**Background**

Sofa factories and inspection houses must show that their seats, backs and armrests last, under QB/T 1952.1. A small firm that builds furniture test equipment to order wants a single-station sofa durability testing machine for them.

**Goals**

- Seat: a falling mass of 50 kg, within 5 kg, dropped 100 mm.
- Back: two pads of 100 x 200 mm, 300 mm apart, 300 N each, pressing 320 to 400 mm above the seat on backs that lean 5 to 25 degrees.
- Armrests: two round pads of 50 mm, 250 N each, 45 degrees down and outward. They press 620 to 830 mm apart and 100 to 180 mm above the seat.
- 20 to 25 cycles a minute, for tests of up to 60,000 cycles without attention. The force on each back and armrest pad is read.
- Sofas up to 1,350 mm wide, with seats 300 to 450 mm high and rear feet 700 to 1,250 mm apart inside. They must not creep.
- Between runs, a measuring disc is set over the seat by hand through at least 240 mm. Its shank is 20 mm, with an 8 mm cross pin.

**Constraints**

- 30 machines a year, at a works cost of at most 60,000 yuan each.
- The station takes at most 2.5 x 1.7 m of floor. The operator's controls may stand beside it.
- Mass at most 1,100 kg without the sofa.
- Supply: 220 V single phase, at most 500 W, and shop air at 0.6 MPa.
- On an emergency stop or loss of air, a raised weight must stay up. If a seat gives way, the machine must stop undamaged.
- Dry indoor test room, with lint. Customers must be able to buy wearing parts locally.

**Design reasoning**

**What the sofa asks of the machine**

At 25 cycles a minute, one cycle has 2.4 s. The seat load must be a mass that really falls, while the back and armrests need set forces. With a 100 mm drop over seats 300 to 450 high, the raised weight must hang 400 to 550 above the deck. Back and armrest heights are given from the seat, so those loaders should move with the seat loader.

**One arm from one side**

A portal over a 1,350 sofa with 120 columns leaves 55 a side within the 1.7 m limit, and it shuts the sofa in. I choose a cantilever: two 120 x 120 x 8 columns, 240 apart, stand in front of the sofa and carry one arm. The sofa goes in from the other sides.

The price is a tilting moment. If a seat gives way slowly, the stops may pass 2.8 kN into the arm, an estimate to be tested. With the arm's own 1.8 kN at about 0.47 m, that makes 2.8 x 0.61 + 1.8 x 0.47 = 2.6 kN m. Two columns of 120 cm³ each see about 11 MPa. Braces leaning 21 degrees stiffen them.

The deck is an 18 plate, 2,200 x 1,500, on a frame of 60 x 40 x 4 tube, about 525 kg. A plain 30 plate alone weighs 777 kg and would take the machine to about 1,300 kg, over the limit.

**One motor sets the height**

Separate motors for seat, back and armrests would add to the works cost. One motor lifts the whole arm through 450, and the other settings are made by hand before a test.

The loaded arm weighs 2.3 kN. A 24 V gear motor gives 12 N m at 60 rpm, through a 1:1 chain, to a Tr32x6 screw. At 30% efficiency that lifts 2π x 12 x 0.3 / 0.006 = 3.77 kN at 6 mm/s. Full travel takes 75 s, which is acceptable once per test. The thread's lead angle is 3.8 degrees, under the friction angle of 5.9 at a friction of 0.1, so friction holds the arm without a brake. The screw hangs from a thrust bearing rated at 15 kN. Its bronze nut sees about 1 MPa. Two size 35 profile rails take the moment, 1.3 kN m on each long carriage. Before release that must be checked against the maker's rating, and a larger size of rail and carriage fitted if it falls short.

**Letting 50 kg fall, and holding it up**

A cylinder fixed to the load would press instead of dropping it. So the ram only pushes up under a yoke. The yoke, two 25 rods, a plate and two cast-iron weights fall together, 51 kg in all. A quick exhaust lets the ram drop at about 1,200 mm/s. The weight would catch it only after 2v²/g = 290 mm, more than the 200 stroke.

The 63 bore gives 1,870 N at 6 bar against 500 N of weight. Throttled to 250 mm/s, its full stroke of 200 takes 0.8 s. The weight can travel 188: 100 of drop and 88 for the cushion to sink.

The rods run in steel sleeves on the arm, each with two PTFE-lined bushes, and in sintered bushes in a cage floor about 300 lower. A pilot-operated check valve sits directly in the lifting port, so a stop or a lost tube traps the air under the piston.

Trapped air can leak, and the weight could then come down 188 on someone's hands. So a steel channel is slid round the raised ram before anyone loads, shifts or measures a sofa. It fills 270 of the 272 between arm and yoke, which leaves the weight 2 to sink. During a test it lies on the arm under a wing screw.

**Pads that follow the sofa**

Each back pad has a 40 bore cylinder, which gives 754 N at 6 bar and needs 2.4 bar for 300 N. Two 12 rods in PTFE-lined bushes guide it. The loader hangs on two rods and an M27 screw, with 236 of height, 180 of reach and 0 to 30 degrees of tilt. Its 172 N takes about 1 N m at the ring nut.

The armrest cylinders are 32 bore: 483 N at 6 bar, and 3.1 bar for 250 N. They hang at 45 degrees from sliders moved by one screw with left and right threads. Together they push their beam up with 2 x 250 x 0.707 = 354 N, more than the loader's 245 N weight. The height screw's load therefore reverses every cycle, and a lock screw grips it. An S-shaped load cell sits behind every pad.

**Keeping the sofa in place**

A slotted fence is clamped to the deck. Two solid 20 square wings pull out 400, and their hooks bear inside and behind the rear feet. At full reach, 300 N at 448 from the tube's mouth gives 101 MPa in the wing.

**Measuring between runs**

The disc gets its own 36 screw with a spoked handwheel and 272 of travel, on a post at the arm's tip. The seat ram stays assembled.

**Made without tooling**

Thirty a year pays for no dies or patterns. Structural pieces are S235 plate, bar and tube, laser-cut or sawn, then welded or screwed together. Rail seats, their reference edges and the arm's bores are machined after welding, because welding would pull them out of line. The sleeves and the height rods' bushes are turned steel and hold catalogue bushes lined with PTFE, because worn bronze ones would send the customer to a lathe. The screws' nuts are turned bronze, guide rods chromed C45, and covers DC01 sheet. The back pads are routed maple, the armrest pads turned acetal. Paint, powder and zinc are enough indoors, and a guard keeps lint off the chain. The greased lift screw and the rails stand open to it, and must be wiped and greased again between tests.

Cylinders, valves, cells, rails, bearings and electrics are standard bought units, which a customer can replace locally.

**Air and current to a moving arm**

Five valves sit in a box behind the columns, in three pressure zones. Tubes and sensor cables leave it in two hanging loops, clipped at the box and at a post under the arm, so the lift pulls on no fitting. The armrest cells' cables have slack for height, spread and stroke together.

The lift motor may draw 8 A. It has its own 1.5 mm² cable and 12 A connector, apart from the sensor sockets. The controls stand in a free desk joined by one loom.

**Assembly and service**

Welded groups are painted or zinc-plated first. Fence and columns go on the deck, then valve box, braces, rails, arm and lift drive. The seat cylinder, cage and rods follow, then the back loaders, the two weights, the armrest loader, the measuring screw, the prop, tubes and desk. The lift nut has a nipple; the sleeves run dry. The desk's electrics come out through a rear hatch.

**Check against the brief**

The model does not yet have the changes required below before release: it still has the stop rings, the ram's 200 stroke, the turned lift nut and the measuring screw too near the back pad.

- Falling mass: met, 51 kg. Drop of 100: met in travel, with 88 left for sink. Whether the ram's air escapes soon enough for a free fall is to be tested; if not, the exhaust must be larger. Very soft seats are to be tested.
- Back: force and pad sizes met. Height met, 286 to 453 above the seat at every tilt. Lean met, 0 to 30 degrees.
- Armrests: force met. Spacing met, 548 drawn in to 932 at full stroke; at 620, at least 24 of the stroke is left for a soft armrest to sink. Height met, up to 203 above the seat even at full stroke.
- Rate: the seat takes about 1 s of the 2.4; the whole cycle is to be tested. 60,000 cycles without attention: to be tested. Force reading: met, four cells.
- Sofa width: met, on a 1,500 deck. Seat height: met, the raised weight hangs 145 to 595 above the deck. Feet: met, 626 to 1,426. Creep: to be tested.
- Measuring travel: met, 272, with the given socket. Room for the disc's shank is missed at some reaches: it stands 90 to 110 off the middle, the near back pad from 100. Before release the screw must move at least 20 inward, so that its socket, 39 across, clears a raised pad too. The screw stands 217 from the seat load's centre, so the sofa must be shifted to measure the loaded spot. The buyer must say whether that will do, and whether the shank spans the 373 from the lowered socket to the raised weight's underside.
- Floor: met, 2.20 x 1.51 m with the wings out. Mass: met by estimate; the drawn sizes come to about 1,050 kg with the desk. The first machine must be weighed, and the deck plate thinned if it is over 1,100.
- Supply: met. The 24 V side draws 238 W, and the machine at most 400 W.
- Weight held on a stop or loss of air: provided by the check valve, to be tested. The steel prop between arm and yoke carries the weight whenever someone loads, shifts or measures the sofa under it.
- Seat giving way: missed for a seat that breaks at one blow. The drop of 100 alone brings 50 J, and the stop rings take 20 J. A seat that fails slowly is to be tested. A full drop with no sofa has 94 J. Only the seat-sensing interlock prevents that drop, so it is proved on every machine before delivery. Before release, shock absorbers that stop the full drop at 2.8 kN must replace the rings. They need at least 94 / (2,800 - 500) = 0.041 m, so the ram's stroke must grow to at least 188 + 41 = 229, which costs cycle time. The ram has only 12 free above the cage floor, so cage, rods, arm and the prop's length have to be worked out again with it.
- Local spares: met for the bought units, among them the bushes of the seat and height rods; missed for the turned nuts, which need a lathe. Before release, the lift nut must become a catalogue Tr32x6 nut. Its flange and length differ from maker to maker, so a nut has to be chosen first and its bracket bored to suit. Whether the hand-set screws may keep turned nuts is a question for the buyer.
- Cost: not costed; parts and hours must be priced before release. The single lift motor, hand settings, bought units and absence of tooling serve it.

design.py (build123d, millimetres) builds the pieces and their assembly, and ends with product, the parts list, where each made piece names the folder of its shop programs. Part 1 of 5:

FILE: design.py
"""Sofa durability testing machine to QB/T 1952.1: deck, twin column, lifting arm, seat, back and armrest loaders, desk."""

import math

from build123d import *


UP, DOWN = (0, 0, 1), (0, 0, -1)
FORE, AFT = (-1, 0, 0), (1, 0, 0)  # toward the sofa's back, toward the braces
NEAR, FAR = (0, -1, 0), (0, 1, 0)  # the desk's side, the other side
SIDES = (-1, 1)

# Metric screws: coarse pitch, ISO 273 clearance hole, ISO 4762 head and key, DIN 974 counterbore
PITCH = {4: 0.7, 5: 0.8, 6: 1, 8: 1.25, 10: 1.5, 12: 1.75, 16: 2, 20: 2.5, 27: 3}
CLEAR = {4: 4.5, 5: 5.5, 6: 6.6, 8: 9, 10: 11, 12: 13.5}
HEAD = {4: (7, 3), 5: (8.5, 4), 6: (10, 5), 8: (13, 6), 10: (16, 8), 12: (18, 10)}
COUNTERBORE = {6: 11, 8: 15, 10: 18, 12: 20}
CLINCH = {4: (5.4, 7.9), 5: (6.4, 8.7)}  # shank, body
CIRCLIP = {20: (19, 1.2, 2.6), 25: (23.9, 1.2, 3), 40: (37.5, 1.75, 4.4)}  # DIN 471: groove, thickness, width
PORT = {"G1/8": (9.73, 0.907), "G1/4": (13.16, 1.337), "G3/8": (16.66, 1.337)}  # ISO 228
RUN, FALL_PLAY, SLIP, LEAD_IN = 0.06, 0.1, 0.02, 0.8  # off a running shaft, a falling rod and a bearing's journal; chamfer
PRESS = {14: 0.04, 18: 0.05, 22: 0.05, 24: 0.06, 30: 0.06, 32: 0.07, 40: 0.07}  # on a bush, by its seat
SPANNER_PIN, LOCK_L = 4, 12  # hole for a hook spanner, length of the M6 lock screws
CLIP_PLAY, FLANK_PLAY = 0.1, 0.15  # in a circlip's groove, on each flank of a trapezoidal nut
SHEET, BEND_R = 1.5, 1.5
GROMMET_HOLE, GLAND_M, EARTH_M, NIPPLE_M, DOWEL, DOWEL_L = 40, 32, 4, 6, 8, 40

# Deck
DECK_L, DECK_W, DECK_T, DECK_X, DECK_TOP = 2200, 1500, 18, -460, 100
FRAME_W, FRAME_H, FRAME_WALL, FRAME_R = 60, 40, 4, 6
FRAME_Z = DECK_TOP - DECK_T - FRAME_H / 2
CROSS_TUBES = (0, 2 * DECK_X)  # one lies under the columns
FEET = [(DECK_X + x, y) for x in (-960, 0, 960) for y in (-600, 600)]
FOOT_BOSS_D = 50
STOP_BAR_L, STOP_BAR_W, STOP_BAR_T, STOP_BAR_X, STOP_BAR_Y = 300, 60, 10, -1245, 255
STOP_SCREW_PITCH, FENCE_TRAVEL, FENCE, FENCE_WALL, FENCE_R = 100, 75, 25, 2, 2.5
FENCE_L = 2 * STOP_BAR_Y + STOP_BAR_W
WING, WING_PROUD, WING_OUT = 20, 8, 400  # a wing pulls out of each of the fence's two tubes
WING_TIP, WING_SCREW_Y = FENCE_L / 2 + WING_PROUD, WING_PROUD + WING - FENCE_L / 2
HOOK_L, HOOK_PRONG = 120, 40  # the hooks bear inside and behind rear feet that are 630 to 1420 apart

# Columns
COLUMN, COLUMN_WALL, COLUMN_R, COLUMN_Y, COLUMN_L = 120, 8, 12, 120, 1225
FLANGE, FLANGE_T, FLANGE_PITCH = 170, 25, 142
COLUMN_Z = DECK_TOP + FLANGE_T
HEAD_Z = COLUMN_Z + COLUMN_L
CAP_Z = HEAD_Z + FLANGE_T
CAP_TOP = CAP_Z + FLANGE_T
RAIL_L, RAIL_Z, RAIL_BAR_W, RAIL_BAR_T, RAIL_LEDGE = 600, 955, 60, 25, 5
RAIL_W, RAIL_H, RAIL_PITCH, RAIL_SINK, BLOCK_W, BLOCK_H = 34, 29, 80, 12, 100, 48  # profile rail, size 35
RAIL_X = -COLUMN / 2 - RAIL_BAR_T
BRACE_LEAN, BRACE_D, BRACE_W, BRACE_WALL, BRACE_R, BRACE_Z = 21, 90, 50, 5, 7.5, 1102
BRACE_PAD_W, BRACE_PAD_L, BRACE_PAD_T = 110, 272, 25
SHOE_L, SHOE_W, SHOE_T = 160, 120, 20
BRACE_RISE = BRACE_Z - DECK_TOP - SHOE_T
BRACE_L = BRACE_RISE / math.cos(math.radians(BRACE_LEAN))
SHOE_X = COLUMN / 2 + BRACE_PAD_T + BRACE_RISE * math.tan(math.radians(BRACE_LEAN))

# Arm
ARM_L, ARM_W, ARM_T, ARM_TOP, ROOT_T, ROOT_H, ROOT_RIM = 625, 500, 20, 1090, 23, 200, 2
WEB_T, WEB_ROOT, WEB_TIP, WEB_INSET = 10, 170, 4, 2
ROOT_X = RAIL_X - BLOCK_H
ROOT_SEAT = (-COLUMN_Y - BLOCK_W / 2, COLUMN_Y + BLOCK_W / 2 + 2)  # the far carriage lies against its shoulder
ARM_Z = ARM_TOP - ARM_T
BLOCK_Z = ARM_TOP - ROOT_H / 2

# Lift drive, between the columns and under the guard
LIFT_DOWN, LIFT_UP = 260, 190
LIFT_D, LIFT_LEAD, LIFT_THREAD_L, LIFT_NECK_D, LIFT_NECK_L, JOURNAL_D, SHAFT_D = 32, 6, 528, 24, 12, 20, 15  # Tr32x6, ISO 2904
LIFT_NUT_D, LIFT_NUT_L, LIFT_FLANGE_D, LIFT_FLANGE_T = 48, 48, 80, 14
BRACKET_W, BRACKET_H = 90, 60
HOSE_POST, HOSE_POST_L, HOSE_POST_X, HOSE_POST_HOLE, HOSE_LEAN = 16, 250, -81, 12, 22
HOSE_CLIP_D, HOSE_CLIP_W, HOSE_CLIP_BAND, HOSE_CLIP_LEGS, HOSE_CLIP_EAR = (26, 32), 15, 2.5, 1.6, 11  # DIN 3016, near and far
TIE_T, TIE_BORE, LIMIT_TAIL, TIE_STOP, TIE_CABLE = 20, 36, 32, (-42, 33), (52, 35)
LIFT_STOP_H, LIFT_STOP_D, LIFT_STOP_FLATS, LIFT_STOP_HEX_H, LIFT_STOP_M, LIFT_STOP_STUD = 30, 9, 17, 10, 8, 13  # DIN 6320
LOW_TIE_TOP = BLOCK_Z - BRACKET_H / 2 - LIFT_DOWN - LIFT_STOP_H
HIGH_TIE_Z = BLOCK_Z + BRACKET_H / 2 + LIFT_UP + LIFT_STOP_H
LIFT_THREAD_Z = LOW_TIE_TOP - 2
UNIT_H, UNIT_FLANGE = 33.3, 12  # bearing unit UCFL204
THRUST_D, THRUST_H, THRUST_SINK = 35, 10, 4  # thrust bearing 51104
LIFT_SHOULDER_Z, LIFT_RELIEF_Z = CAP_Z - UNIT_H - 0.7, CAP_TOP - THRUST_SINK + THRUST_H - 1
LIFT_RELIEF_D, LIFT_RELIEF_L = 17.7, 3  # under the thrust nuts' M20x1.5
LIFT_NUT_PHASE = (LIFT_THREAD_Z + LIFT_LEAD / 2 - BLOCK_Z + BRACKET_H / 2 + LIFT_FLANGE_T) % LIFT_LEAD
SPROCKET_Z, SPROCKET_L, SPROCKET_HUB, TOOTH_W, TEETH = CAP_TOP + 33, 25, 34, 5.3, 15
CHAIN_PITCH, CHAIN_LINKS, ROLLER_D = 9.525, 44, 6.35  # ISO 606, 06B-1
SPROCKET_R = CHAIN_PITCH / 2 / math.sin(math.pi / TEETH)
KEY_W, KEY_L, KEY_SINK = 5, 18, 3  # DIN 6885
MOTOR_X = (CHAIN_LINKS - TEETH) / 2 * CHAIN_PITCH
GEARBOX, GEARBOX_H, MOTOR_D, MOTOR_L, MOTOR_LEAD_D, MOTOR_CLIP_Y = 80, 75, 74, 158, 6, 18
GUARD_L, GUARD_W, GUARD_H, GUARD_X, MOTOR_PLATE_T = 296, 150, 80, 60, 10

# Seat loader
SEAT_X, SEAT_ROD_D, SEAT_ROD_PITCH, PILOT = -610, 25, 140, 4
WEIGHT_D, WEIGHT_H, WEIGHT_EDGE, WEIGHT_CROWN, WEIGHT_Y, WEIGHT_Z = 190, 102, 24, 12, 100, 505
WEIGHT_PLATE_L, WEIGHT_PLATE_W, WEIGHT_PLATE_T = 172, 140, 30
YOKE_W, YOKE_T, YOKE_Z = 50, 20, 1362
SEAT_ROD_Z = WEIGHT_Z + WEIGHT_H + WEIGHT_PLATE_T - PILOT
SLEEVE_D, SLEEVE_H, SLEEVE_SEAT = 50, 68, 40
STOP_RING_D, STOP_RING_H, STOP_RING_SINK = 44, 40, 24  # most of the ring stands down in the sleeve
STOP_RING_Z = ARM_TOP + SLEEVE_H - STOP_RING_SINK
DROP = YOKE_Z - STOP_RING_Z - STOP_RING_H
PROP_W, PROP_D, PROP_T, PROP_X, PROP_Y = 60, 40, 4, -450, -190  # where it lies during a test
PROP_L = YOKE_Z - ARM_TOP - 2
ROD_BUSH_D, ROD_BUSH_H, ROD_BUSH_SEAT = 40, 26, 32
CAGE_L, CAGE_W, CAGE_H, CAGE_T = 234, 130, 308, 12
CAGE_DOWEL, CAGE_DOWEL_L, CAGE_CLIP_D, CAGE_CLIP_X = 5, 30, 22, 95
WEIGHT_SENSOR_M, WEIGHT_SENSOR_L, WEIGHT_SENSOR_AT = 18, 70, (72, -46)
CHECK_D, CHECK_L, CHECK_PORT = 27, 38, 30
RAM_BORE, RAM_STROKE, RAM_SQUARE, RAM_L, RAM_BOSS, RAM_ROD, RAM_SHOULDER, RAM_THREAD = 63, 200, 75, 296, 40, 20, 25, 32
RAM_COLLAR_D, RAM_COLLAR_H, RAM_SKIRT, RAM_CUP_D, RAM_NECK_D, RAM_BUFFER_T, RAM_BUFFER_M = 38, 24, 8, 44, 26, 10, 8
RAM_COLLAR_Z = ARM_Z + RAM_SHOULDER + RAM_STROKE - RAM_SKIRT
RAM_CUP_H = YOKE_Z - RAM_BUFFER_T - RAM_COLLAR_Z - RAM_COLLAR_H
END_CAP, BOSS_H = 32, 15  # of the square cylinders
REED_W, REED_Z = 8, (-END_CAP - 20, END_CAP + 20 - RAM_L)

# Back loaders
BACK_X, BACK_Y, BACK_ROD_D, BACK_ROD_PITCH, BACK_ROD_L, BACK_SCREW_L = -576, 185, 20, 150, 515, 515
HEIGHT_M, RING_D, RING_H, RING_SEAT = 27, 68, 20, 40
BACK_BUSH_SEAT, BACK_BUSH_L, BACK_FLANGE_D, BACK_FLANGE_T = 30, 53, 52, 7
CARRIER_FORE, CARRIER_L, CARRIER_W, CARRIER_EDGE, CARRIER_T, CARRIER_Z = -176, 300, 110, 30, 20, 821
# The rods' clips keep the loaders 9 above the raised weight at any reach; with the lift, the pads stand 290 to 975 above the deck.
BACK_DOWN, BACK_UP = 40, ARM_TOP - BACK_BUSH_L - CARRIER_Z - CARRIER_T
BACK_ROD_Z, BACK_CLIP_Z, RING_CLIP_Z = CARRIER_Z + CARRIER_T - PILOT, ARM_TOP + BACK_FLANGE_T + BACK_DOWN, -ARM_T - 2
PAD_Y, PUSH_Z = 150, 731  # the pads are 300 apart, QB/T 1952.1
SLIDE_X, SLIDE_L, SLIDE_W, SLIDE_T, FACE_H = -783, 150, 90, 15, 150
SLIDE_Z = CARRIER_Z - SLIDE_T
GUSSET_TOP, GUSSET_FOOT, GUSSET_T = 64, 24, 10
T_NUT_X, T_NUT_L, T_NUT_W, T_NUT_T, T_NUT_PITCH, REACH_OUT, REACH_IN = -674, 52, 20, 10, 30, 45, 135
TRACK = (T_NUT_X + (REACH_IN - REACH_OUT) / 2 - BACK_X, BACK_Y - PAD_Y)
TRACK_L, TRACK_W, TRACK_FLOOR = REACH_IN + REACH_OUT + T_NUT_L, T_NUT_W + 0.5, CARRIER_T - T_NUT_T - 0.5
TRACK_SLOT = REACH_IN + REACH_OUT + T_NUT_PITCH
BACK_BORE, BACK_STROKE, BACK_SQUARE, BACK_L, BACK_BOSS, BACK_ROD, BACK_SHOULDER, BACK_THREAD = 40, 80, 50, 173, 32, 16, 30, 24
PUSH_ROD_D, PUSH_ROD_L, PUSH_ROD_PITCH = 12, 203, 100
PUSH_BUSH_SEAT, PUSH_BUSH_L, PUSH_FLANGE_D, PUSH_FLANGE_T = 18, 36, 24, 4
LINER_D, LINER_L = 14, 15  # ISO 3547, lined with PTFE; one in each end of a push rod's bush
BACK_LINER_D, BACK_LINER_LIP, ROD_LINER_D, ROD_LINER_LIP, LINER_LIP_T = 23, 30, 28, 35, 1.5  # for rods of 20 and 25; the height rods' clips meet the flanges
PUSH_PLATE_X, PUSH_PLATE_W, PUSH_PLATE_H, PUSH_PLATE_T, PUSH_CLIP_Y = -805, 60, 130, 12, 30
LUG_W, LUG_H, LUG_L, LUG_BASE, TONGUE_BACK, TONGUE_L, TONGUE_H, TONGUE_T = 48, 46, 35, 8, 12, 31, 32, 20
TILT, TILT_MOST = 18, 30
PIVOT_X = PUSH_PLATE_X - PUSH_PLATE_T - LUG_BASE - TONGUE_BACK
CELL_L, CELL_W, CELL_T, CELL_GLAND, CELL_BOSS, CELL_LEAD_D = 58, 50, 20, 16, 18, 5
CELL_M, CELL_STUD, CELL_TAP, CELL_SHIM = 12, 12, 16, 0.5  # a cell is screwed tight on a shim that clocks it; the joint stays shut to 55 N m
PAD_PLATE_W, PAD_PLATE_L, PAD_PLATE_T = 70, 130, 6
PAD_W, PAD_L, PAD_T, PAD_EDGE = 100, 200, 42, 10  # QB/T 1952.1
SENSOR_L, SENSOR_H, SENSOR_GLAND = 62, 30, 16

# Measuring screw
GAUGE_X, GAUGE_Y, POST_X, POST_D, POST_H = -803, -100, -703, 70, 128
GAUGE_PLATE_W, GAUGE_PLATE_L, GAUGE_PLATE_T = 100, 188, 20
GAUGE_PLATE_Z = ARM_TOP + POST_H
GAUGE_D, GAUGE_LEAD, GAUGE_DEPTH, GAUGE_L, GAUGE_Z, SOCKET_D, SOCKET_L = 36, 10, 3, 400, 1078, 39, 38  # stub trapezoidal thread
GUIDE_D, GUIDE_H, GAUGE_KEY_H = 96, 30, 11
GAUGE_NUT_D, GAUGE_NUT_L, GAUGE_FLANGE_D, GAUGE_FLANGE_T, END_PLAY = 46, 50, 58, 8, 0.1
GAUGE_KEY_D, GAUGE_KEYWAY, GAUGE_KEYWAY_FLOOR = 8, 8.2, 9  # for the point of a DIN 6304 screw
GAUGE_DOWN, GAUGE_UP = 200, GAUGE_PLATE_Z - GUIDE_H - GAUGE_Z - SOCKET_L
GAUGE_KEYWAY_ENDS = [GAUGE_PLATE_Z - GUIDE_H + GAUGE_KEY_H - GAUGE_Z + travel for travel in (-GAUGE_UP - 1, GAUGE_DOWN - (GAUGE_KEYWAY - GAUGE_KEY_D) / 2)]
GAUGE_NUT_PHASE = (GAUGE_Z + GAUGE_LEAD / 2 - GAUGE_PLATE_Z + GAUGE_FLANGE_T + END_PLAY) % GAUGE_LEAD
GAUGE_NECK_D, GAUGE_NECK_L, SOCKET_PIN = 28.5, 8, 8
SOCKET_BORE, SOCKET_DEPTH = 20, 24
HUB_D, HUB_H, HUB_RIM, HUB_SCREW_H = 90, 33, 11, 8
SPOKE_D, SPOKE_L, SPOKE_FOOT, SPOKE_TURN = 12, 112, (30, 18), -30

# Armrest loader
REST_X, REST_ROD_PITCH, REST_ROD_L, REST_SCREW_L, REST_DOWN = -343, 150, 397, 416, 250  # fully down, the screw still reaches the ring nut's lock screw
SADDLE_L, SADDLE_W, SADDLE_SHIFT = 234, 240, -14
BEAM_L, BEAM_W, BEAM_T, BEAM_Z = 450, 90, 20, 958  # the bar screws' heads pass 5 inside the arm's webs
CLAMP_D, CLAMP_W, CLAMP_BOSS, CLAMP_Z, CLAMP_ROD_L = 34, 18, 32, 862, 90  # the hoses hang from the beam and travel with it
REST_ROD_Z = BEAM_Z + BEAM_T - PILOT
REST_CLIP_Z = (ARM_TOP - ROD_BUSH_H - CIRCLIP[SEAT_ROD_D][1], ARM_TOP + ARM_T + LINER_LIP_T + REST_DOWN)  # they end the beam's travel
BEAM_END_H, BEAM_END_T, BAR_D, BAR_PITCH, BAR_Z = 29, 15, 16, 94, 941
SLIDER_L, SLIDER_W, SLIDER_H, SLIDER_Z, SLIDER_Y = 135, 60, 38, 919, 60
SLIDER_BUSH_D, SLIDER_BUSH_L = 22, 25  # sintered bush
SPREAD_M, SPREAD_JOURNAL, SPREAD_BUSH_D, SPREAD_COLLAR, SPREAD_WHEEL_Y, WHEEL_HUB_L = 16, 10, 14, 12, ARM_W / 2 + 6, 22
SPREAD_NUT_D, SPREAD_NUT_L, SPREAD_FLANGE_D, SPREAD_FLANGE_T = 24, 22, 30, 5
SPREAD_RELIEF_D, SPREAD_RELIEF_L = 13, 5
SPREAD_SHOULDER = BEAM_L / 2 - BEAM_END_T - 2 - END_PLAY
SPREAD_IN = SLIDER_Y - SLIDER_W / 2 - SPREAD_FLANGE_T - SPREAD_COLLAR / 2
SPREAD_OUT = BEAM_L / 2 - BEAM_END_T - SLIDER_Y - SLIDER_W / 2
HANGER_W, HANGER_T, HANGER_LAND, HANGER_AXIS = 70, 50, 11, 22
REST_BORE, REST_STROKE, REST_CAP_D, REST_L, REST_NOSE, REST_ROD, REST_SHOULDER, REST_THREAD, REST_PORT = 32, 75, 38, 140, 24, 12, 162, 22, 13
REST_PLATE_L, REST_GUIDE_W, REST_GUIDE_T, REST_PLATE_W, REST_PLATE_T = 136, 50, 12, 40, 10
REST_PUSH_PITCH, REST_PUSH_L, ADAPTER_D, ADAPTER_L = 90, 175, 22, 46
REST_BUSH_D, REST_BUSH_H, REST_BUSH_L = 20, 74, 16  # 90 of guide: at full stroke, 250 N at 30 degrees to the ram asks 310 N of it
REST_DISC_D, REST_DISC_T, REST_PAD_D, REST_PAD_L = 48, 6, 50, 36  # the pad is 50 across, QB/T 1952.1
REST_CELL_S = REST_SHOULDER + REST_PLATE_T + ADAPTER_L + CELL_SHIM

# Valve box and air unit
BOX_D, BOX_W, BOX_H, BOX_Z, BOX_LIP = 146, 370, 482, 134, 24
BOX_WINDOW, BOX_WINDOW_X, BOX_WINDOW_Z, BOX_HOLE_X = (80, 60), 139, 316, 131
BOX_SCREW_Z, BOX_BACK_HOLE_Z, ISLAND_Z, JUNCTION_Z, VALVE_PITCH = (180, 570), 560, 420, 228, 25
BOX_CLIP_Z, BOX_STANDOFF_L, BOX_EARTH_Z = 296, 40, 165
BACK_STATIONS, REST_STATIONS, SEAT_STATION = (-2, -1), (1, 2), 3  # the island's three pressure zones
STATIONS = (*BACK_STATIONS, *REST_STATIONS, SEAT_STATION)
AMPLIFIER_W, AMPLIFIER_H, AMPLIFIER_D, AMPLIFIER_Y, AMPLIFIER_Z = 60, 80, 115, -135, 470
PLUG_M, PLUG_THREAD, PLUG_D, PLUG_L, PLUG_RING_D, PLUG_FLATS, PLUG_END = 12, 9, 20, 54, 18, 17, 12  # M12 x 1 power connector, IEC 61076-2-111
PLUG_STANDOFF_D, PLUG_STANDOFF_L, PLUG_STANDOFF_Y, PLUG_STANDOFF_Z = 8.7, 30, 75, 168
LOOM_D, WRAP_T, WRAP_PITCH, WRAP_TURNS = 20, 1.2, 20, 7
AIR_PLATE_L, AIR_PLATE_T, AIR_PLATE_S, AIR_UNIT_S = 220, 12, 647, 58
REGULATORS = [(-60, 58, 42), (0, 33, 58), (60, 33, 58)]  # along the unit, axis above the plate, foot of the knob

# Desk: y runs back from its front
DESK_X, DESK_Y, DESK_TURN, DESK_W, DESK_D, DESK_H = 297, -1540, -46, 446, 480, 1050
DESK_FOOT_H, DESK_FLOOR_T = 30, 3
PLINTH_W, PLINTH_D, PLINTH_T, DESK_FOOT_D = 470, 520, 15, 40  # on it the desk bears 130 N sideways at its top and 1 kN on its nose
PLINTH_Y = DESK_D - PLINTH_D / 2
NOSE_Z, NOSE_LIP, NOSE_OUT, NOSE_LOW, NOSE_HIGH, NOSE_R, SLOPE_Z, SLOPE_RUN = 663, 24, 126, 724, 789, 14, 810, 135
DESK_IN = DESK_W - 2 * SHEET
DESK_FLOOR_TOP = DESK_FOOT_H + DESK_FLOOR_T
FRONT_H = NOSE_Z - DESK_FLOOR_TOP
DESK_POST_W, DESK_POST_D, FRONT_SET, FRONT_PEAK, FRONT_R, FRONT_SCREW_Y = 32, 88, 15, -38, 620, 33
FRONT_HALF = DESK_IN / 2 - DESK_POST_W
FRONT_SCREW_Z = (-240, -80, 80, 240)
CHASSIS_Y, CHASSIS_H, CHASSIS_T, CHASSIS_SCREW_Y, DIN_Z, DIN_L, SUPPLY_Z = 55, 520, 2, 74, (170, -170), 340, 0
SUPPLY_L, SUPPLY_W, SUPPLY_H = 215, 115, 30
WINDOW_L, WINDOW_W, WINDOW_S, TRAY_H = 326, 198, 138, 15
PANEL_L, PANEL_W, PANEL_T, DISPLAY_X, POWER_X, STOP_X, BUTTON_HOLE = 314, 186, 2, -58, 50, 110, 22.3  # IEC 60947-5-1 holes
DISPLAY, DISPLAY_BODY, SCREEN = (140, 68), (110, 54), (104, 42)
DISPLAY_DEPTH, BUTTON_DEPTH, INLET_L = 36, 47, 12
LOUVRE_L, LOUVRE_W, LOUVRE_H = 60, 10, 5
LOUVRES = [(y, 228 - 27 * row) for y in (100, 240, 380) for row in range(5)]
RATING_W, RATING_H, RATING_T, RATING_TURN, RATING_Z = 96, 66, 0.5, 9.6, 602
HATCH_W, HATCH_H, HATCH_Z, ENTRY_Z, LOOM_X, MAINS_X = 434, 860, 570, 80, -120, 120
MAIN_SWITCH_Z, MAIN_SWITCH_W, MAIN_SWITCH_L = 1024, 38, 55

# The specimen
SOFA_W, SOFA_Z, SOFA_DECK, SOFA_LEGS = 1040, 198, 364, (-1081, -314)


def grid(across, along, x=0, y=0):
    """Four places at the corners of a rectangle."""
    return [(x + i * across / 2, y + k * along / 2) for i in SIDES for k in SIDES]


def pair(across, along=0):
    """Two places that lie opposite each other."""
    return [(side * across / 2, side * along / 2) for side in SIDES]


def ring(circle, count, first=0):
    """Places on a bolt circle."""
    angles = [math.radians(first + k * 360 / count) for k in range(count)]
    return [(circle / 2 * math.cos(a), circle / 2 * math.sin(a)) for a in angles]


# Hole patterns that two or more pieces share
FLANGE_HOLES = grid(FLANGE_PITCH, FLANGE_PITCH)
FLANGE_DOWELS = [(-FLANGE_PITCH / 2 - 2, 0)]  # one spring pin in each foot
FOOT_CLAMP_HOLES = grid(70, FLANGE_PITCH + 4)  # they hold the foot on the mill
RAIL_HOLES = [(0, (k - 3.5) * RAIL_PITCH) for k in range(8)]
BLOCK_HOLES = grid(82, 62)
BRACE_PAD_HOLES = [(x, y) for x in (-40, 40) for y in (-120, 0, 120)]
SHOE_HOLES = grid(120, 84)
UNIT_HOLES = pair(90)
BRACKET_HOLES = grid(56, 30)
ROOT_CLAMP_HOLES = grid(380, 140)  # they hold the arm on the mill
LIFT_NUT_HOLES = ring(64, 4, 45)
MOTOR_PLATE_HOLES = grid(84, 96, 14)
MOTOR_HOLES = ring(94, 4, 45)
GUARD_HOLES = [(-60, 0), (70, 0)]
RAM_HOLES = grid(56.5, 56.5)
CAGE_HOLES = [(x, y) for x, _ in pair(CAGE_L - CAGE_T) for y in (-45, 0, 45)]
CAGE_DOWELS = grid(CAGE_L - CAGE_T, 45)
WEIGHT_HOLES = grid(62, 90)
POST_HOLES = ring(42, 3)
GUIDE_HOLES = ring(77, 3, 30)
BACK_HOLES = grid(38, 38)
LUG_HOLES = pair(34, 30)
PAD_HOLES = grid(50, 100)
SENSOR_HOLES = pair(40)
SADDLE_HOLES = grid(190, 190, SADDLE_SHIFT)
SADDLE_DOWELS = pair(160)
BEAM_HOLES = grid(48, BEAM_L - BEAM_END_T)
CLAMP_HOLES = pair(56)
HANGER_HOLES = grid(52, 24)
AMPLIFIER_HOLES = pair(0, AMPLIFIER_H + 20)
BOX_COVER_HOLES = grid(BOX_W - BOX_LIP - 4, BOX_H - 80)
WALL_HOLES = [(x, -12) for x, _ in pair(80)]  # under the valve island and the junction box
AIR_PLATE_HOLES = grid(2 * COLUMN_Y, 160)
AIR_UNIT_HOLES = [(x, AIR_UNIT_S) for x, _ in pair(120)]
PANEL_HOLES = grid(296, 168)
DISPLAY_HOLES = pair(126)
HATCH_HOLES = [(x, y) for x, _ in pair(HATCH_W - 22) for y in (-400, 0, 400)]
PLINTH_HOLES = grid(330, 420, 0, DESK_D / 2)
DESK_FEET = grid(PLINTH_W - DESK_FOOT_D, PLINTH_D - DESK_FOOT_D, 0, PLINTH_Y)
DIN_HOLES = pair(DIN_L - 20)
SUPPLY_HOLES = grid(150, 50)
SUPPLY_PLATE_HOLES = grid(180, SUPPLY_W + 15)
CHASSIS_EARTH, SHELL_EARTH, HATCH_EARTH, FRONT_EARTH_Z = (-60, -84), (40, ENTRY_Z), (0, -380), -285

ON, UNDER = (Align.CENTER, Align.CENTER, Align.MIN), (Align.CENTER, Align.CENTER, Align.MAX)


# Features that many pieces share


def at(x=0, y=0, z=0, up=UP, along=None):
    """A place whose z points up; on an upright face its y is the product's z."""
    along = along or {FORE: NEAR, AFT: FAR, FAR: FORE}.get(up, AFT)
    return Plane(origin=(x, y, z), x_dir=along, z_dir=up).location


def spots(points, z=0, up=UP):
    return [at(x, y, z, up) for x, y in points]


def within(frames, places):
    return [frame * place for frame in frames for place in places]


def drill(places, d, depth):
    with Locations(*places):
        Cylinder(d / 2, depth, align=UNDER, mode=Mode.SUBTRACT)


def drill_point(places, d, depth):
    """A blind hole that ends in the drill's 118 degree point."""
    drill(places, d, depth)
    with Locations(*within(places, [at(z=-depth)])):
        Cone(0, d / 2, 0.3 * d, align=UNDER, mode=Mode.SUBTRACT)


def tap(places, m, depth, pitch=None):
    """Blind thread; the drill goes three pitches further."""
    pitch = pitch or PITCH[m]
    drill(places, m, depth)
    drill(places, round(m - pitch + 0.01, 1), depth + 3 * pitch)


def counterbore(places, m, thickness):
    drill(places, CLEAR[m], thickness)
    drill(places, COUNTERBORE[m], m + 1)


def seat(places, d, depth):
    """A fitting bore with its lead-in."""
    drill(places, d, depth)
    with Locations(*places):
        Cone(d / 2, d / 2 + 0.5, 0.5, align=UNDER, mode=Mode.SUBTRACT)


def spanner_hole(d, z):
    drill_point([at(0, d / 2, z, FAR)], SPANNER_PIN, SPANNER_PIN)


def circlip_groove(d, z):
    groove, thickness, _ = CIRCLIP[d]
    revolve(section((groove / 2, z), (d, z), (d, z + thickness + CLIP_PLAY), (groove / 2, z + thickness + CLIP_PLAY)), Axis.Z, mode=Mode.SUBTRACT)


def section(*points):
    """Half section of a round piece, as (radius, z)."""
    return Face(Wire.make_polygon([(r, 0, z) for r, z in points]))


def outline(*points, z=0):
    return Face(Wire.make_polygon([(x, y, z) for x, y in points]))


def ends(part):
    circles = part.edges().filter_by(GeomType.CIRCLE).group_by(Axis.Z)
    return circles[0] + circles[-1]


def tube_section(width, height, wall, radius):
    with BuildSketch() as sketch:
        RectangleRounded(width, height, radius)
        RectangleRounded(width - 2 * wall, height - 2 * wall, radius - wall, mode=Mode.SUBTRACT)
    return sketch.sketch


def bent_section(points, thickness=SHEET, radii=None):
    """Section of a bent sheet that lies to the left of the line through the points; radii are the inner ones."""
    points = [Vector(p) for p in points]
    ways = [(b - a).normalized() for a, b in zip(points, points[1:])]
    lefts = [Vector(-way.Y, way.X) for way in ways]
    edges, tips = [], []
    for shift in (0, thickness):
        first = here = points[0] + lefts[0] * shift
        for k, inner in enumerate(radii or [BEND_R] * (len(points) - 2)):
            hand = math.copysign(1, ways[k].cross(ways[k + 1]).Z)
            radius = inner + thickness * (hand > 0)
            start = points[k + 1] - ways[k] * radius * math.tan(math.radians(ways[k].get_angle(ways[k + 1])) / 2)
            centre = start + lefts[k] * hand * radius
            arc = [centre + left * (shift - hand * radius) for left in (lefts[k], (lefts[k] + lefts[k + 1]).normalized(), lefts[k + 1])]
            edges += [Edge.make_line(here, arc[0]), Edge.make_three_point_arc(*arc)]
            here = arc[2]
        last = points[-1] + lefts[-1] * shift
        edges.append(Edge.make_line(here, last))
        tips.append((first, last))
    return Face(Wire(edges + [Edge.make_line(a, b) for a, b in zip(*tips)]))


def thread_turns(pitch_r, floor_r, mouth_r, lead, z, count, play=0.0):
    """The groove of a 30 degree trapezoidal thread, turn by turn; its middle passes +x at z."""
    way = math.copysign(math.tan(math.radians(15)), mouth_r - floor_r)
    floor, mouth = (lead / 4 + play + (r - pitch_r) * way for r in (floor_r, mouth_r))
    groove = section((floor_r, -floor), (mouth_r, -mouth), (mouth_r, mouth), (floor_r, floor))
    turn = Solid.sweep(groove, Wire([Edge.make_helix(lead, lead, pitch_r)]), is_frenet=True)
    return [turn.moved(Pos(0, 0, z + k * lead)) for k in range(count)]


def bush(bore, seat_d, seat_l, collar_d, collar_h):
    """Turned bush: the collar stands on z = 0, the seat below is pressed into an H7 bore. That closes it by 0.05, so it is sized again in place."""
    r, s, c = bore / 2, (seat_d + PRESS[seat_d]) / 2, collar_d / 2
    with BuildPart() as part:
        revolve(section((r, -seat_l), (s, -seat_l), (s, 0), (c, 0), (c, collar_h), (r, collar_h)), Axis.Z)
        chamfer(ends(part), LEAD_IN)
    return part.part


def guide_rod(d, length, m, depth, both=False, grooves=(), play=RUN):
    """Ground and chromed rod, tapped in its foot or in both ends."""
    with BuildPart() as part:
        Cylinder((d - play) / 2, length, align=ON)
        chamfer(ends(part), LEAD_IN)
        tap([at(up=DOWN), at(z=length)][:1 + both], m, depth)
        for z in grooves:
            circlip_groove(d, z)
    return part.part


def frame_tube(length, mitred):
    with BuildPart() as part:
        extrude(tube_section(FRAME_W, FRAME_H, FRAME_WALL, FRAME_R), length / 2 + mitred, both=True)
        if mitred:
            for side in SIDES:
                split(bisect_by=Plane((0, 0, side * (length - FRAME_W) / 2), z_dir=(1, 0, -side)))
    return part.part


# Deck


def make_deck_plate():
    with BuildPart() as part:
        Box(DECK_L, DECK_W, DECK_T, align=ON)
        for side in SIDES:
            drill(within([at(-DECK_X, side * COLUMN_Y)], spots(FLANGE_HOLES, DECK_T)), 12, DECK_T)
            drill(within([at(-DECK_X, side * COLUMN_Y)], spots(FLANGE_DOWELS, DECK_T)), DOWEL, DECK_T)
            drill(within([at(SHOE_X - DECK_X, side * COLUMN_Y)], spots(SHOE_HOLES, DECK_T)), 12, DECK_T)
            drill(within([at(STOP_BAR_X - DECK_X, side * STOP_BAR_Y)], spots(pair(STOP_SCREW_PITCH), DECK_T)), 10, DECK_T)
    return part.part


def make_deck_side_tube():
    return frame_tube(DECK_L, True)


def make_deck_end_tube():
    return frame_tube(DECK_W, True)


def make_deck_cross_tube():
    return frame_tube(DECK_W - 2 * FRAME_W, False)


def make_foot_boss():
    with BuildPart() as part:
        Cylinder(FOOT_BOSS_D / 2, FRAME_H, align=ON)
        chamfer(ends(part), LEAD_IN)
        drill([at(z=FRAME_H)], 20, FRAME_H)
    return part.part


def make_stop_bar():
    with BuildPart() as part:
        with BuildSketch():
            Rectangle(STOP_BAR_L, STOP_BAR_W)
            SlotOverall(STOP_SCREW_PITCH + 2 * FENCE_TRAVEL + 10, CLEAR[10], mode=Mode.SUBTRACT)
        extrude(amount=STOP_BAR_T)
    return part.part


def make_stop_fence():
    with BuildPart() as part:
        extrude(tube_section(FENCE, FENCE, FENCE_WALL, FENCE_R), FENCE_L / 2, both=True)
        with BuildSketch(Plane(at(0, FENCE / 2, WING_SCREW_Y + WING_OUT / 2, FAR))):
            SlotOverall(WING_OUT + 6, CLEAR[6], rotation=90)  # for the wing's screw
        extrude(amount=-FENCE_WALL, mode=Mode.SUBTRACT)
    return part.part


def make_fence_wing():  # z = 0 is the middle of the fence
    with BuildPart() as part:
        with Locations((0, 0, WING_TIP)):
            Box(WING, WING, FENCE_L, align=UNDER)
        drill([at(0, WING / 2, WING_SCREW_Y, FAR)], 6, WING)
    return part.part


def make_fence_hook():  # side stop and back stop of one foot
    with BuildPart() as part:
        with BuildSketch() as flat:
            Rectangle(HOOK_L, WING, align=Align.MIN)
            Rectangle(WING, WING + HOOK_PRONG, align=Align.MIN)
            fillet(flat.vertices(), 2)
        extrude(amount=WING / 2, both=True)
    return part.part


# Columns and braces


def make_column_tube():
    with BuildPart() as part:
        extrude(tube_section(COLUMN, COLUMN, COLUMN_WALL, COLUMN_R), COLUMN_L)
        drill(within([at(COLUMN / 2, 0, BRACE_Z - COLUMN_Z, AFT)], spots(BRACE_PAD_HOLES)), 8, COLUMN_WALL)
        drill([at(COLUMN / 2, 0, z - COLUMN_Z, AFT) for z in (*BOX_SCREW_Z, BOX_CLIP_Z)], 6, COLUMN_WALL)
    return part.part


def make_column_foot():
    with BuildPart() as part:
        Box(FLANGE, FLANGE, FLANGE_T, align=ON)
        counterbore(spots(FLANGE_HOLES, FLANGE_T), 12, FLANGE_T)
        drill(spots(FLANGE_DOWELS, FLANGE_T), DOWEL, FLANGE_T)
        drill(spots(FOOT_CLAMP_HOLES, FLANGE_T), CLEAR[6], FLANGE_T)
    return part.part


def make_column_head():
    with BuildPart() as part:
        Box(FLANGE, FLANGE, FLANGE_T, align=ON)
        drill(spots(FLANGE_HOLES + [(0, 0)], FLANGE_T), CLEAR[10], FLANGE_T)  # the middle hole vents the tube
    return part.part


def make_rail_bar():
    with BuildPart() as part:
        Box(RAIL_BAR_W, RAIL_L, RAIL_BAR_T, align=ON)
        block((-RAIL_BAR_W / 2, -RAIL_W / 2), (-RAIL_L / 2, RAIL_L / 2), (RAIL_BAR_T, RAIL_BAR_T + RAIL_LEDGE))  # the rail's reference edge
        drill(spots(RAIL_HOLES, RAIL_BAR_T), 8, RAIL_BAR_T)
    return part.part


def make_tie_plate():  # joins the columns; carries an end stop, a limit switch and, below, the screw's bearing
    x, y = TIE_STOP
    with BuildPart() as part:
        Box(COLUMN, 2 * COLUMN_Y - COLUMN, TIE_T, align=UNDER)
        drill([at()], TIE_BORE, TIE_T)
        drill(spots(UNIT_HOLES), 10, TIE_T)
        drill([at(x, -y)], 8, TIE_T)
        drill([at(x, y)], 12, TIE_T)
        drill([at(TIE_CABLE[0], side * TIE_CABLE[1]) for side in SIDES], 7, TIE_T)
        tap([at(COLUMN / 2, -MOTOR_CLIP_Y, -TIE_T / 2, AFT)], 6, 9)
    return part.part


def make_brace_tube():
    lean = math.radians(BRACE_LEAN)
    with BuildPart() as part:
        extrude(Pos(0, 0, -BRACE_D) * tube_section(BRACE_D, BRACE_W, BRACE_WALL, BRACE_R), BRACE_L + 3 * BRACE_D)
        split(bisect_by=Plane((0, 0, 0), z_dir=(math.sin(lean), 0, math.cos(lean))))
        split(bisect_by=Plane((0, 0, BRACE_L), z_dir=(math.cos(lean), 0, -math.sin(lean))))
        drill([at(BRACE_D / 2, 0, AIR_PLATE_S + y, AFT) for _, y in AIR_PLATE_HOLES[:2]], 5, BRACE_WALL)
    return part.part


def make_brace_pad():
    with BuildPart() as part:
        Box(BRACE_PAD_W, BRACE_PAD_L, BRACE_PAD_T, align=ON)
        drill(spots(BRACE_PAD_HOLES, BRACE_PAD_T), CLEAR[8], BRACE_PAD_T)
    return part.part


def make_brace_shoe():  # the middle hole vents the tube
    with BuildPart() as part:
        Box(SHOE_L, SHOE_W, SHOE_T, align=ON)
        drill(spots(SHOE_HOLES + [(0, 0)], SHOE_T), CLEAR[12], SHOE_T)
    return part.part


def make_cap_plate():
    with BuildPart() as part:
        Box(FLANGE, FLANGE + 2 * COLUMN_Y, FLANGE_T, align=ON)
        drill(within(spots(pair(0, 2 * COLUMN_Y)), spots(FLANGE_HOLES, FLANGE_T)), 10, FLANGE_T)
        drill(spots(UNIT_HOLES + MOTOR_PLATE_HOLES, FLANGE_T), 10, FLANGE_T)
        drill([at(z=FLANGE_T)], JOURNAL_D + 2, FLANGE_T)
        seat([at(z=FLANGE_T)], THRUST_D + 1, THRUST_SINK)  # thrust bearing 51104
    return part.part


def make_motor_plate():  # also the guard's floor; its slots tension the chain
    gap = 2 * SHEET + 1
    with BuildPart() as part:
        with BuildSketch():
            with Locations((GUARD_X, 0)):
                SlotOverall(GUARD_L - gap, GUARD_W - gap)
            with Locations((0, 0), (MOTOR_X, 0)):
                Circle(THRUST_D / 2 + 3.5, mode=Mode.SUBTRACT)
            with Locations(*[(MOTOR_X + x, y) for x, y in MOTOR_HOLES]):
                SlotCenterToCenter(5, 7.5, mode=Mode.SUBTRACT)
        extrude(amount=MOTOR_PLATE_T)
        drill(spots(MOTOR_PLATE_HOLES, MOTOR_PLATE_T), CLEAR[10], MOTOR_PLATE_T)
        drill(spots(GUARD_HOLES, MOTOR_PLATE_T), 6, MOTOR_PLATE_T)
    return part.part


def make_guard_band():
    with BuildPart() as part:
        with BuildSketch():
            SlotOverall(GUARD_L, GUARD_W)
            SlotOverall(GUARD_L - 2 * SHEET, GUARD_W - 2 * SHEET, mode=Mode.SUBTRACT)
            with Locations((0, GUARD_W / 2)):
                Rectangle(0.4, 4 * SHEET, mode=Mode.SUBTRACT)  # welded seam
        extrude(amount=GUARD_H)
    return part.part


def make_guard_top():
    with BuildPart() as part:
        with BuildSketch():
            SlotOverall(GUARD_L, GUARD_W)
        extrude(amount=SHEET)
        drill(within([at(-GUARD_X)], spots(GUARD_HOLES, SHEET)), CLEAR[6], SHEET)
    return part.part


def make_lift_screw():  # z = 0 is the foot of the thread
    foot, shoulder = LOW_TIE_TOP - TIE_T - UNIT_H - 3.7 - LIFT_THREAD_Z, LIFT_SHOULDER_Z - LIFT_THREAD_Z
    step, top = SPROCKET_Z - LIFT_THREAD_Z, SPROCKET_Z + SPROCKET_L - LIFT_THREAD_Z
    relief = LIFT_RELIEF_Z - LIFT_THREAD_Z
    r, neck, journal, shaft = LIFT_D / 2, LIFT_NECK_D / 2, (JOURNAL_D - SLIP) / 2, (SHAFT_D - SLIP) / 2
    with BuildPart() as part:
        revolve(section((0, foot), (journal, foot), (journal, -LIFT_NECK_L), (neck, -LIFT_NECK_L), (neck, 0), (r, 0), (r, LIFT_THREAD_L), (neck, LIFT_THREAD_L),
                        (neck, LIFT_THREAD_L + LIFT_NECK_L), (r, LIFT_THREAD_L + LIFT_NECK_L), (r, shoulder - LIFT_NECK_L), (neck, shoulder - LIFT_NECK_L),
                        (neck, shoulder), (journal, shoulder), (journal, relief), (LIFT_RELIEF_D / 2, relief), (LIFT_RELIEF_D / 2, relief + LIFT_RELIEF_L),
                        (journal, relief + LIFT_RELIEF_L), (journal, step), (shaft, step), (shaft, top), (0, top)), Axis.Z)
        chamfer(ends(part), LEAD_IN)
        with BuildSketch(Plane(at(SHAFT_D / 2, 0, step + SPROCKET_L / 2, AFT))):
            SlotOverall(KEY_L, KEY_W, rotation=90)
        extrude(amount=-KEY_SINK, mode=Mode.SUBTRACT)
        add(thread_turns(r - LIFT_LEAD / 4, r - LIFT_LEAD / 2 - 0.5, r + 0.5, LIFT_LEAD, -LIFT_LEAD, LIFT_THREAD_L // LIFT_LEAD + 2), mode=Mode.SUBTRACT)
    return part.part


def lift_nipple_place():
    return at(LIFT_FLANGE_D / 2, 0, LIFT_FLANGE_T / 2, AFT)


def make_lift_nut():  # z = 0 is the flange's underside
    r, bore = LIFT_D / 2, (LIFT_D - LIFT_LEAD) / 2
    with BuildPart() as part:
        Cylinder(LIFT_FLANGE_D / 2, LIFT_FLANGE_T, align=ON)
        Cylinder((LIFT_NUT_D - 0.2) / 2, LIFT_NUT_L, align=ON)
        chamfer(ends(part), LEAD_IN)
        drill([at(z=LIFT_NUT_L)], 2 * bore, LIFT_NUT_L)
        drill(spots(LIFT_NUT_HOLES, LIFT_FLANGE_T), CLEAR[6], LIFT_FLANGE_T)
        tap([lift_nipple_place()], NIPPLE_M, 8)
        drill([lift_nipple_place()], NIPPLE_M - PITCH[NIPPLE_M], LIFT_FLANGE_D / 2)
        add(thread_turns(r - LIFT_LEAD / 4, r + 0.5, bore - 0.5, LIFT_LEAD, LIFT_NUT_PHASE - 2 * LIFT_LEAD, LIFT_NUT_L // LIFT_LEAD + 3, FLANK_PLAY),
            mode=Mode.SUBTRACT)
    return part.part


def make_nut_bracket():
    with BuildPart() as part:
        with Locations((ROOT_X, 0, 0)):
            Box(BRACKET_W / 2 - ROOT_X, BRACKET_W, BRACKET_H, align=(Align.MIN, Align.CENTER, Align.MIN))
        seat([at(up=DOWN)], LIFT_NUT_D, BRACKET_H)
        tap(spots(LIFT_NUT_HOLES, 0, DOWN), 6, 13)
        tap(within([at(ROOT_X, 0, BRACKET_H / 2, FORE)], spots(BRACKET_HOLES)), 10, 20)
    return part.part


def make_hose_post():  # hangs under the nut bracket and takes the pull of the hose loops
    with BuildPart() as part:
        Box(HOSE_POST, HOSE_POST, HOSE_POST_L, align=ON)
        drill([at(0, HOSE_POST / 2, HOSE_POST_HOLE, FAR)], 6, HOSE_POST)
    return part.part


# Arm and seat loader


def make_arm_top():  # the origin lies on the seat axis
    backs = [at(BACK_X - SEAT_X, side * BACK_Y, ARM_T) for side in SIDES]
    with BuildPart() as part:
        with BuildSketch():
            with Locations((ROOT_X - ROOT_T - SEAT_X, 0)):
                Rectangle(ARM_L - ROOT_T, ARM_W, align=(Align.MAX, Align.CENTER))
            with Locations((REST_X - SEAT_X, 0)):
                SlotCenterToCenter(REST_ROD_PITCH, RING_D, rotation=90, mode=Mode.SUBTRACT)  # under the saddle
        extrude(amount=ARM_T)
        seat(spots(pair(SEAT_ROD_PITCH), ARM_T), SLEEVE_SEAT, ARM_T)
        seat([at(z=ARM_T)], RAM_BOSS, ARM_T)
        seat(backs, RING_SEAT, ARM_T)
        seat(within(backs, spots(pair(BACK_ROD_PITCH))), BACK_BUSH_SEAT, ARM_T)
        counterbore(spots(RAM_HOLES, ARM_T), 8, ARM_T)
        counterbore(spots(CAGE_HOLES, ARM_T), 6, ARM_T)
        drill(spots(CAGE_DOWELS, ARM_T), CAGE_DOWEL, ARM_T)
        drill(within([at(POST_X - SEAT_X, GAUGE_Y)], spots(POST_HOLES, ARM_T)), CLEAR[10], ARM_T)
        drill(within([at(REST_X - SEAT_X)], spots(SADDLE_HOLES, ARM_T)), 10, ARM_T)
        drill(within([at(REST_X - SEAT_X)], spots(SADDLE_DOWELS, ARM_T)), DOWEL, ARM_T)
        tap([at(PROP_X + PROP_L / 2 - SEAT_X, PROP_Y, ARM_T)], 6, 9)
    return part.part


def make_arm_root():  # z = 0 is the seat of both carriages and the nut bracket
    with BuildPart() as part:
        with Locations((0, 0, -ROOT_RIM)):
            Box(ARM_W, ROOT_H, ROOT_RIM + ROOT_T, align=ON)
        block(ROOT_SEAT, (-ROOT_H / 2, ROOT_H / 2), (-ROOT_RIM, 0), Mode.SUBTRACT)
        drill(within(spots(pair(2 * COLUMN_Y)), spots(BLOCK_HOLES, ROOT_T)), CLEAR[10], ROOT_T)
        drill(spots(BRACKET_HOLES, ROOT_T), CLEAR[10], ROOT_T)
        drill(spots(ROOT_CLAMP_HOLES, ROOT_T), CLEAR[6], ROOT_T + ROOT_RIM)
    return part.part


def make_arm_web():
    with BuildPart() as part:
        extrude(outline((0, 0), (ROOT_T - ARM_L, 0), (ROOT_T - ARM_L, -WEB_TIP), (0, -WEB_ROOT)), WEB_T, UP)
    return part.part


def make_cage_side():
    with BuildPart() as part:
        Box(CAGE_W, CAGE_H, CAGE_T, align=ON)
        for side, way in zip(SIDES, (NEAR, FAR)):
            tap([at(x, side * CAGE_H / 2, CAGE_T / 2, way) for _, x in CAGE_HOLES[:3]], 6, 14)
            drill_point([at(x, side * CAGE_H / 2, CAGE_T / 2, way) for _, x in CAGE_DOWELS[:2]], CAGE_DOWEL, CAGE_DOWEL_L - ARM_T + 3)
    return part.part


def cage_clip_place():
    return at(CAGE_CLIP_X, CAGE_W / 2, ARM_T / 2, FAR, DOWN)


def make_cage_floor():
    with BuildPart() as part:
        Box(CAGE_L + 6, CAGE_W, ARM_T, align=ON)
        seat(spots(pair(SEAT_ROD_PITCH), ARM_T), ROD_BUSH_SEAT, ARM_T)
        counterbore(spots(CAGE_HOLES, 0, DOWN), 6, ARM_T)
        seat(spots(CAGE_DOWELS, ARM_T), CAGE_DOWEL, ARM_T)
        drill(spots([WEIGHT_SENSOR_AT], ARM_T), WEIGHT_SENSOR_M, ARM_T)  # M18x1
        tap([cage_clip_place()], 6, 9)
    return part.part


def make_seat_sleeve():  # holds two liners, which run dry
    with BuildPart() as part:
        add(bush(ROD_LINER_D, SLEEVE_SEAT, ARM_T, SLEEVE_D, SLEEVE_H))
        seat([at(z=SLEEVE_H)], STOP_RING_D + 1, STOP_RING_SINK)
    return part.part


def make_rod_bush():
    return bush(ROD_LINER_D, ROD_BUSH_SEAT, ARM_T, ROD_BUSH_D, ROD_BUSH_H - LINER_LIP_T)


def make_seat_rod():
    return guide_rod(SEAT_ROD_D, YOKE_Z + PILOT - SEAT_ROD_Z, 12, 23, both=True, play=FALL_PLAY)


def make_yoke():
    with BuildPart() as part:
        Box(WEIGHT_PLATE_L + 4, YOKE_W, YOKE_T, align=ON)
        drill(spots(pair(SEAT_ROD_PITCH), YOKE_T), CLEAR[12], YOKE_T)
        seat(spots(pair(SEAT_ROD_PITCH), 0, DOWN), SEAT_ROD_D, PILOT)
    return part.part


def make_yoke_prop():  # stands round the ram and under the yoke while someone is at the sofa
    w = PROP_W / 2
    with BuildPart() as part:
        extrude(bent_section([(-w, PROP_D), (-w, 0), (w, 0), (w, PROP_D)], PROP_T, [PROP_T, PROP_T]), PROP_L, UP)
        drill([at(0, PROP_T, PROP_L / 2, FAR)], CLEAR[6], PROP_T)
    return part.part


def make_weight_plate():
    with BuildPart() as part:
        Box(WEIGHT_PLATE_L, WEIGHT_PLATE_W, WEIGHT_PLATE_T, align=ON)
        seat(spots(pair(SEAT_ROD_PITCH), WEIGHT_PLATE_T), SEAT_ROD_D, PILOT)
        counterbore(spots(pair(SEAT_ROD_PITCH), 0, DOWN), 12, WEIGHT_PLATE_T)
        counterbore(spots(WEIGHT_HOLES, WEIGHT_PLATE_T), 12, WEIGHT_PLATE_T)
    return part.part


def make_seat_weight():
    r = WEIGHT_D / 2
    with BuildPart() as part:
        with BuildSketch(Plane.XZ) as half:
            Polygon((0, 0), (r / 3, 0), (r, WEIGHT_CROWN), (r, WEIGHT_H - 2), (r - 2, WEIGHT_H), (0, WEIGHT_H), align=None)
            fillet(half.vertices().group_by(Axis.X)[-1].sort_by(Axis.Y)[0], WEIGHT_EDGE)
        revolve(axis=Axis.Z)
        tap([at(x, y - WEIGHT_Y, WEIGHT_H) for x, y in WEIGHT_HOLES if y > 0], 12, 22)
    return part.part


def make_ram_collar():  # on the piston rod's M16x1.5; it locks the cup
    with BuildPart() as part:
        Cylinder(RAM_COLLAR_D / 2, RAM_COLLAR_H, align=ON)
        chamfer(ends(part), LEAD_IN)
        drill([at(up=DOWN)], 16, RAM_COLLAR_H)
        drill([at(up=DOWN)], RAM_ROD + 1, RAM_SKIRT)
        spanner_hole(RAM_COLLAR_D, RAM_COLLAR_H - 8)
    return part.part


def make_ram_cup():
    neck, r = RAM_NECK_D / 2, RAM_CUP_D / 2
    with BuildPart() as part:
        revolve(section((0, 0), (neck, 0), (neck, 16), (r, 16 + r - neck), (r, RAM_CUP_H), (0, RAM_CUP_H)), Axis.Z)
        chamfer(ends(part), LEAD_IN)
        tap([at(up=DOWN)], 16, 19, 1.5)
        drill([at(z=RAM_CUP_H)], RAM_BUFFER_M, RAM_CUP_H)  # for the buffer's stud
        spanner_hole(RAM_CUP_D, RAM_CUP_H - 8)
    return part.part


# Back loaders


def tommy_holes():
    return [Rot(0, 0, turn) * at(RING_D / 2, 0, RING_H / 2, AFT) for turn in range(15, 360, 90)]


def ring_lock_place(r):
    return Rot(0, 0, 150) * at(r, 0, RING_H / 2, AFT)


def make_ring_nut():  # turned with a tommy bar and locked by a set screw; a circlip under the plate keeps it down
    r = (RING_SEAT - RUN) / 2
    with BuildPart() as part:
        Cylinder(RING_D / 2, RING_H, align=ON)
        Cylinder(r, ARM_T + 7, align=UNDER)
        chamfer(ends(part), LEAD_IN)
        circlip_groove(RING_SEAT, RING_CLIP_Z)
        drill([at(z=RING_H)], HEIGHT_M, RING_H + ARM_T + 7)
        drill_point(tommy_holes(), 8, 12)
        drill([ring_lock_place(RING_D / 2)], 6, RING_D / 2)
    return part.part


def make_back_bush():
    return bush(BACK_LINER_D, BACK_BUSH_SEAT, BACK_BUSH_L - LINER_LIP_T, BACK_FLANGE_D, BACK_FLANGE_T - LINER_LIP_T)


def make_back_rod():
    return guide_rod(BACK_ROD_D, BACK_ROD_L, 8, 21, grooves=[BACK_CLIP_Z - BACK_ROD_Z])


def make_near_carrier():  # the origin lies on the height screw
    with BuildPart() as part:
        with BuildSketch():
            with Locations((CARRIER_FORE, -CARRIER_EDGE)):
                Rectangle(CARRIER_L, CARRIER_W, align=Align.MIN)
            with Locations(TRACK):
                SlotCenterToCenter(TRACK_SLOT, CLEAR[10], mode=Mode.SUBTRACT)
        extrude(amount=CARRIER_T)
        with BuildSketch(Plane.XY.offset(CARRIER_T)):
            with Locations(TRACK):
                SlotOverall(TRACK_L, TRACK_W)  # the slot nut's track
        extrude(amount=TRACK_FLOOR - CARRIER_T, mode=Mode.SUBTRACT)
        drill([at(z=CARRIER_T)], HEIGHT_M, CARRIER_T)  # over six turns, for a load of 0.2 kN
        seat(spots(pair(BACK_ROD_PITCH), CARRIER_T), BACK_ROD_D, PILOT)
        counterbore(spots(pair(BACK_ROD_PITCH), 0, DOWN), 8, CARRIER_T)
    return part.part


def make_far_carrier():
    with BuildPart() as part:
        mirror(make_near_carrier(), Plane.XZ)
    return part.part


def make_slot_nut():
    with BuildPart() as part:
        with BuildSketch():
            SlotOverall(T_NUT_L, T_NUT_W)
        extrude(amount=T_NUT_T)
        drill(spots(pair(T_NUT_PITCH), T_NUT_T), 10, T_NUT_T)
    return part.part


def make_back_slide():
    with BuildPart() as part:
        Box(SLIDE_L, SLIDE_W, SLIDE_T, align=(Align.MIN, Align.CENTER, Align.MIN))
        drill(within([at(T_NUT_X - SLIDE_X)], spots(pair(T_NUT_PITCH), SLIDE_T)), 10.5, SLIDE_T)
        tap(within([at(SLIDE_L, 0, SLIDE_T / 2, AFT)], spots(SENSOR_HOLES)), 4, 10)
    return part.part


def make_back_face():  # the origin lies on the cylinder's axis
    with BuildPart() as part:
        Box(SLIDE_W, FACE_H, SLIDE_T, align=ON)
        seat([at(z=SLIDE_T)], BACK_BOSS, SLIDE_T)
        seat(spots(pair(0, PUSH_ROD_PITCH), SLIDE_T), PUSH_BUSH_SEAT, SLIDE_T)
        drill(spots(BACK_HOLES, SLIDE_T), CLEAR[6], SLIDE_T)
    return part.part


def make_back_gusset():
    with BuildPart() as part:
        extrude(outline((0, 0), (0, -FACE_H), (GUSSET_FOOT, -FACE_H), (GUSSET_TOP, 0)), GUSSET_T, UP)
    return part.part


def make_push_bush():
    return bush(LINER_D, PUSH_BUSH_SEAT, PUSH_BUSH_L, PUSH_FLANGE_D, PUSH_FLANGE_T)


def make_back_push_rod():
    return guide_rod(PUSH_ROD_D, PUSH_ROD_L, 6, 15)


def push_clip_place(side):
    return at(side * PUSH_PLATE_W / 2, PUSH_CLIP_Y, PUSH_PLATE_T / 2, (side, 0, 0), UP)


def make_back_push_plate():
    with BuildPart() as part:
        Box(PUSH_PLATE_W, PUSH_PLATE_H, PUSH_PLATE_T, align=ON)
        drill([at(z=PUSH_PLATE_T)], 12, PUSH_PLATE_T)  # the piston rod's M12x1.25
        drill(spots(pair(0, PUSH_ROD_PITCH) + LUG_HOLES, PUSH_PLATE_T), CLEAR[6], PUSH_PLATE_T)
        tap([push_clip_place(side) for side in SIDES], 6, 9)  # the outer one takes the clip of the cell's cable
    return part.part


def make_tilt_lug():  # the pivot screw draws the tongue against its cheek
    with BuildPart() as part:
        Box(LUG_W, LUG_H, LUG_BASE, align=ON)
        with Locations((LUG_W / 2, 0, 0)):
            Box((LUG_W - TONGUE_T) / 2, LUG_H, LUG_L, align=(Align.MAX, Align.CENTER, Align.MIN))
        drill([at(LUG_W / 2, 0, LUG_BASE + TONGUE_BACK, AFT)], 10.2, (LUG_W - TONGUE_T) / 2)
        drill([at(up=DOWN)], 13, LUG_BASE)
        drill(spots(LUG_HOLES[:1], 0, DOWN), 6, LUG_BASE)
        tap(spots(LUG_HOLES[1:], 0, DOWN), 6, 10)
    return part.part


def make_tilt_tongue():  # its two back flats meet the lug at the ends of the tilt
    flat = [Vector(-TONGUE_BACK, -y).rotate(Axis.Z, TILT_MOST) for y in (3, 11)]
    with BuildPart() as part:
        extrude(outline((TONGUE_L, -TONGUE_H / 2), (TONGUE_L, TONGUE_H / 2), (-TONGUE_BACK, TONGUE_H / 2), (-TONGUE_BACK, 3),
                        *[(p.X, p.Y) for p in flat], (0, -TONGUE_H / 2)), TONGUE_T, UP)
        drill([at(z=TONGUE_T)], 10, TONGUE_T)
        tap([at(TONGUE_L, 0, TONGUE_T / 2, AFT)], CELL_M, CELL_TAP)
    return part.part
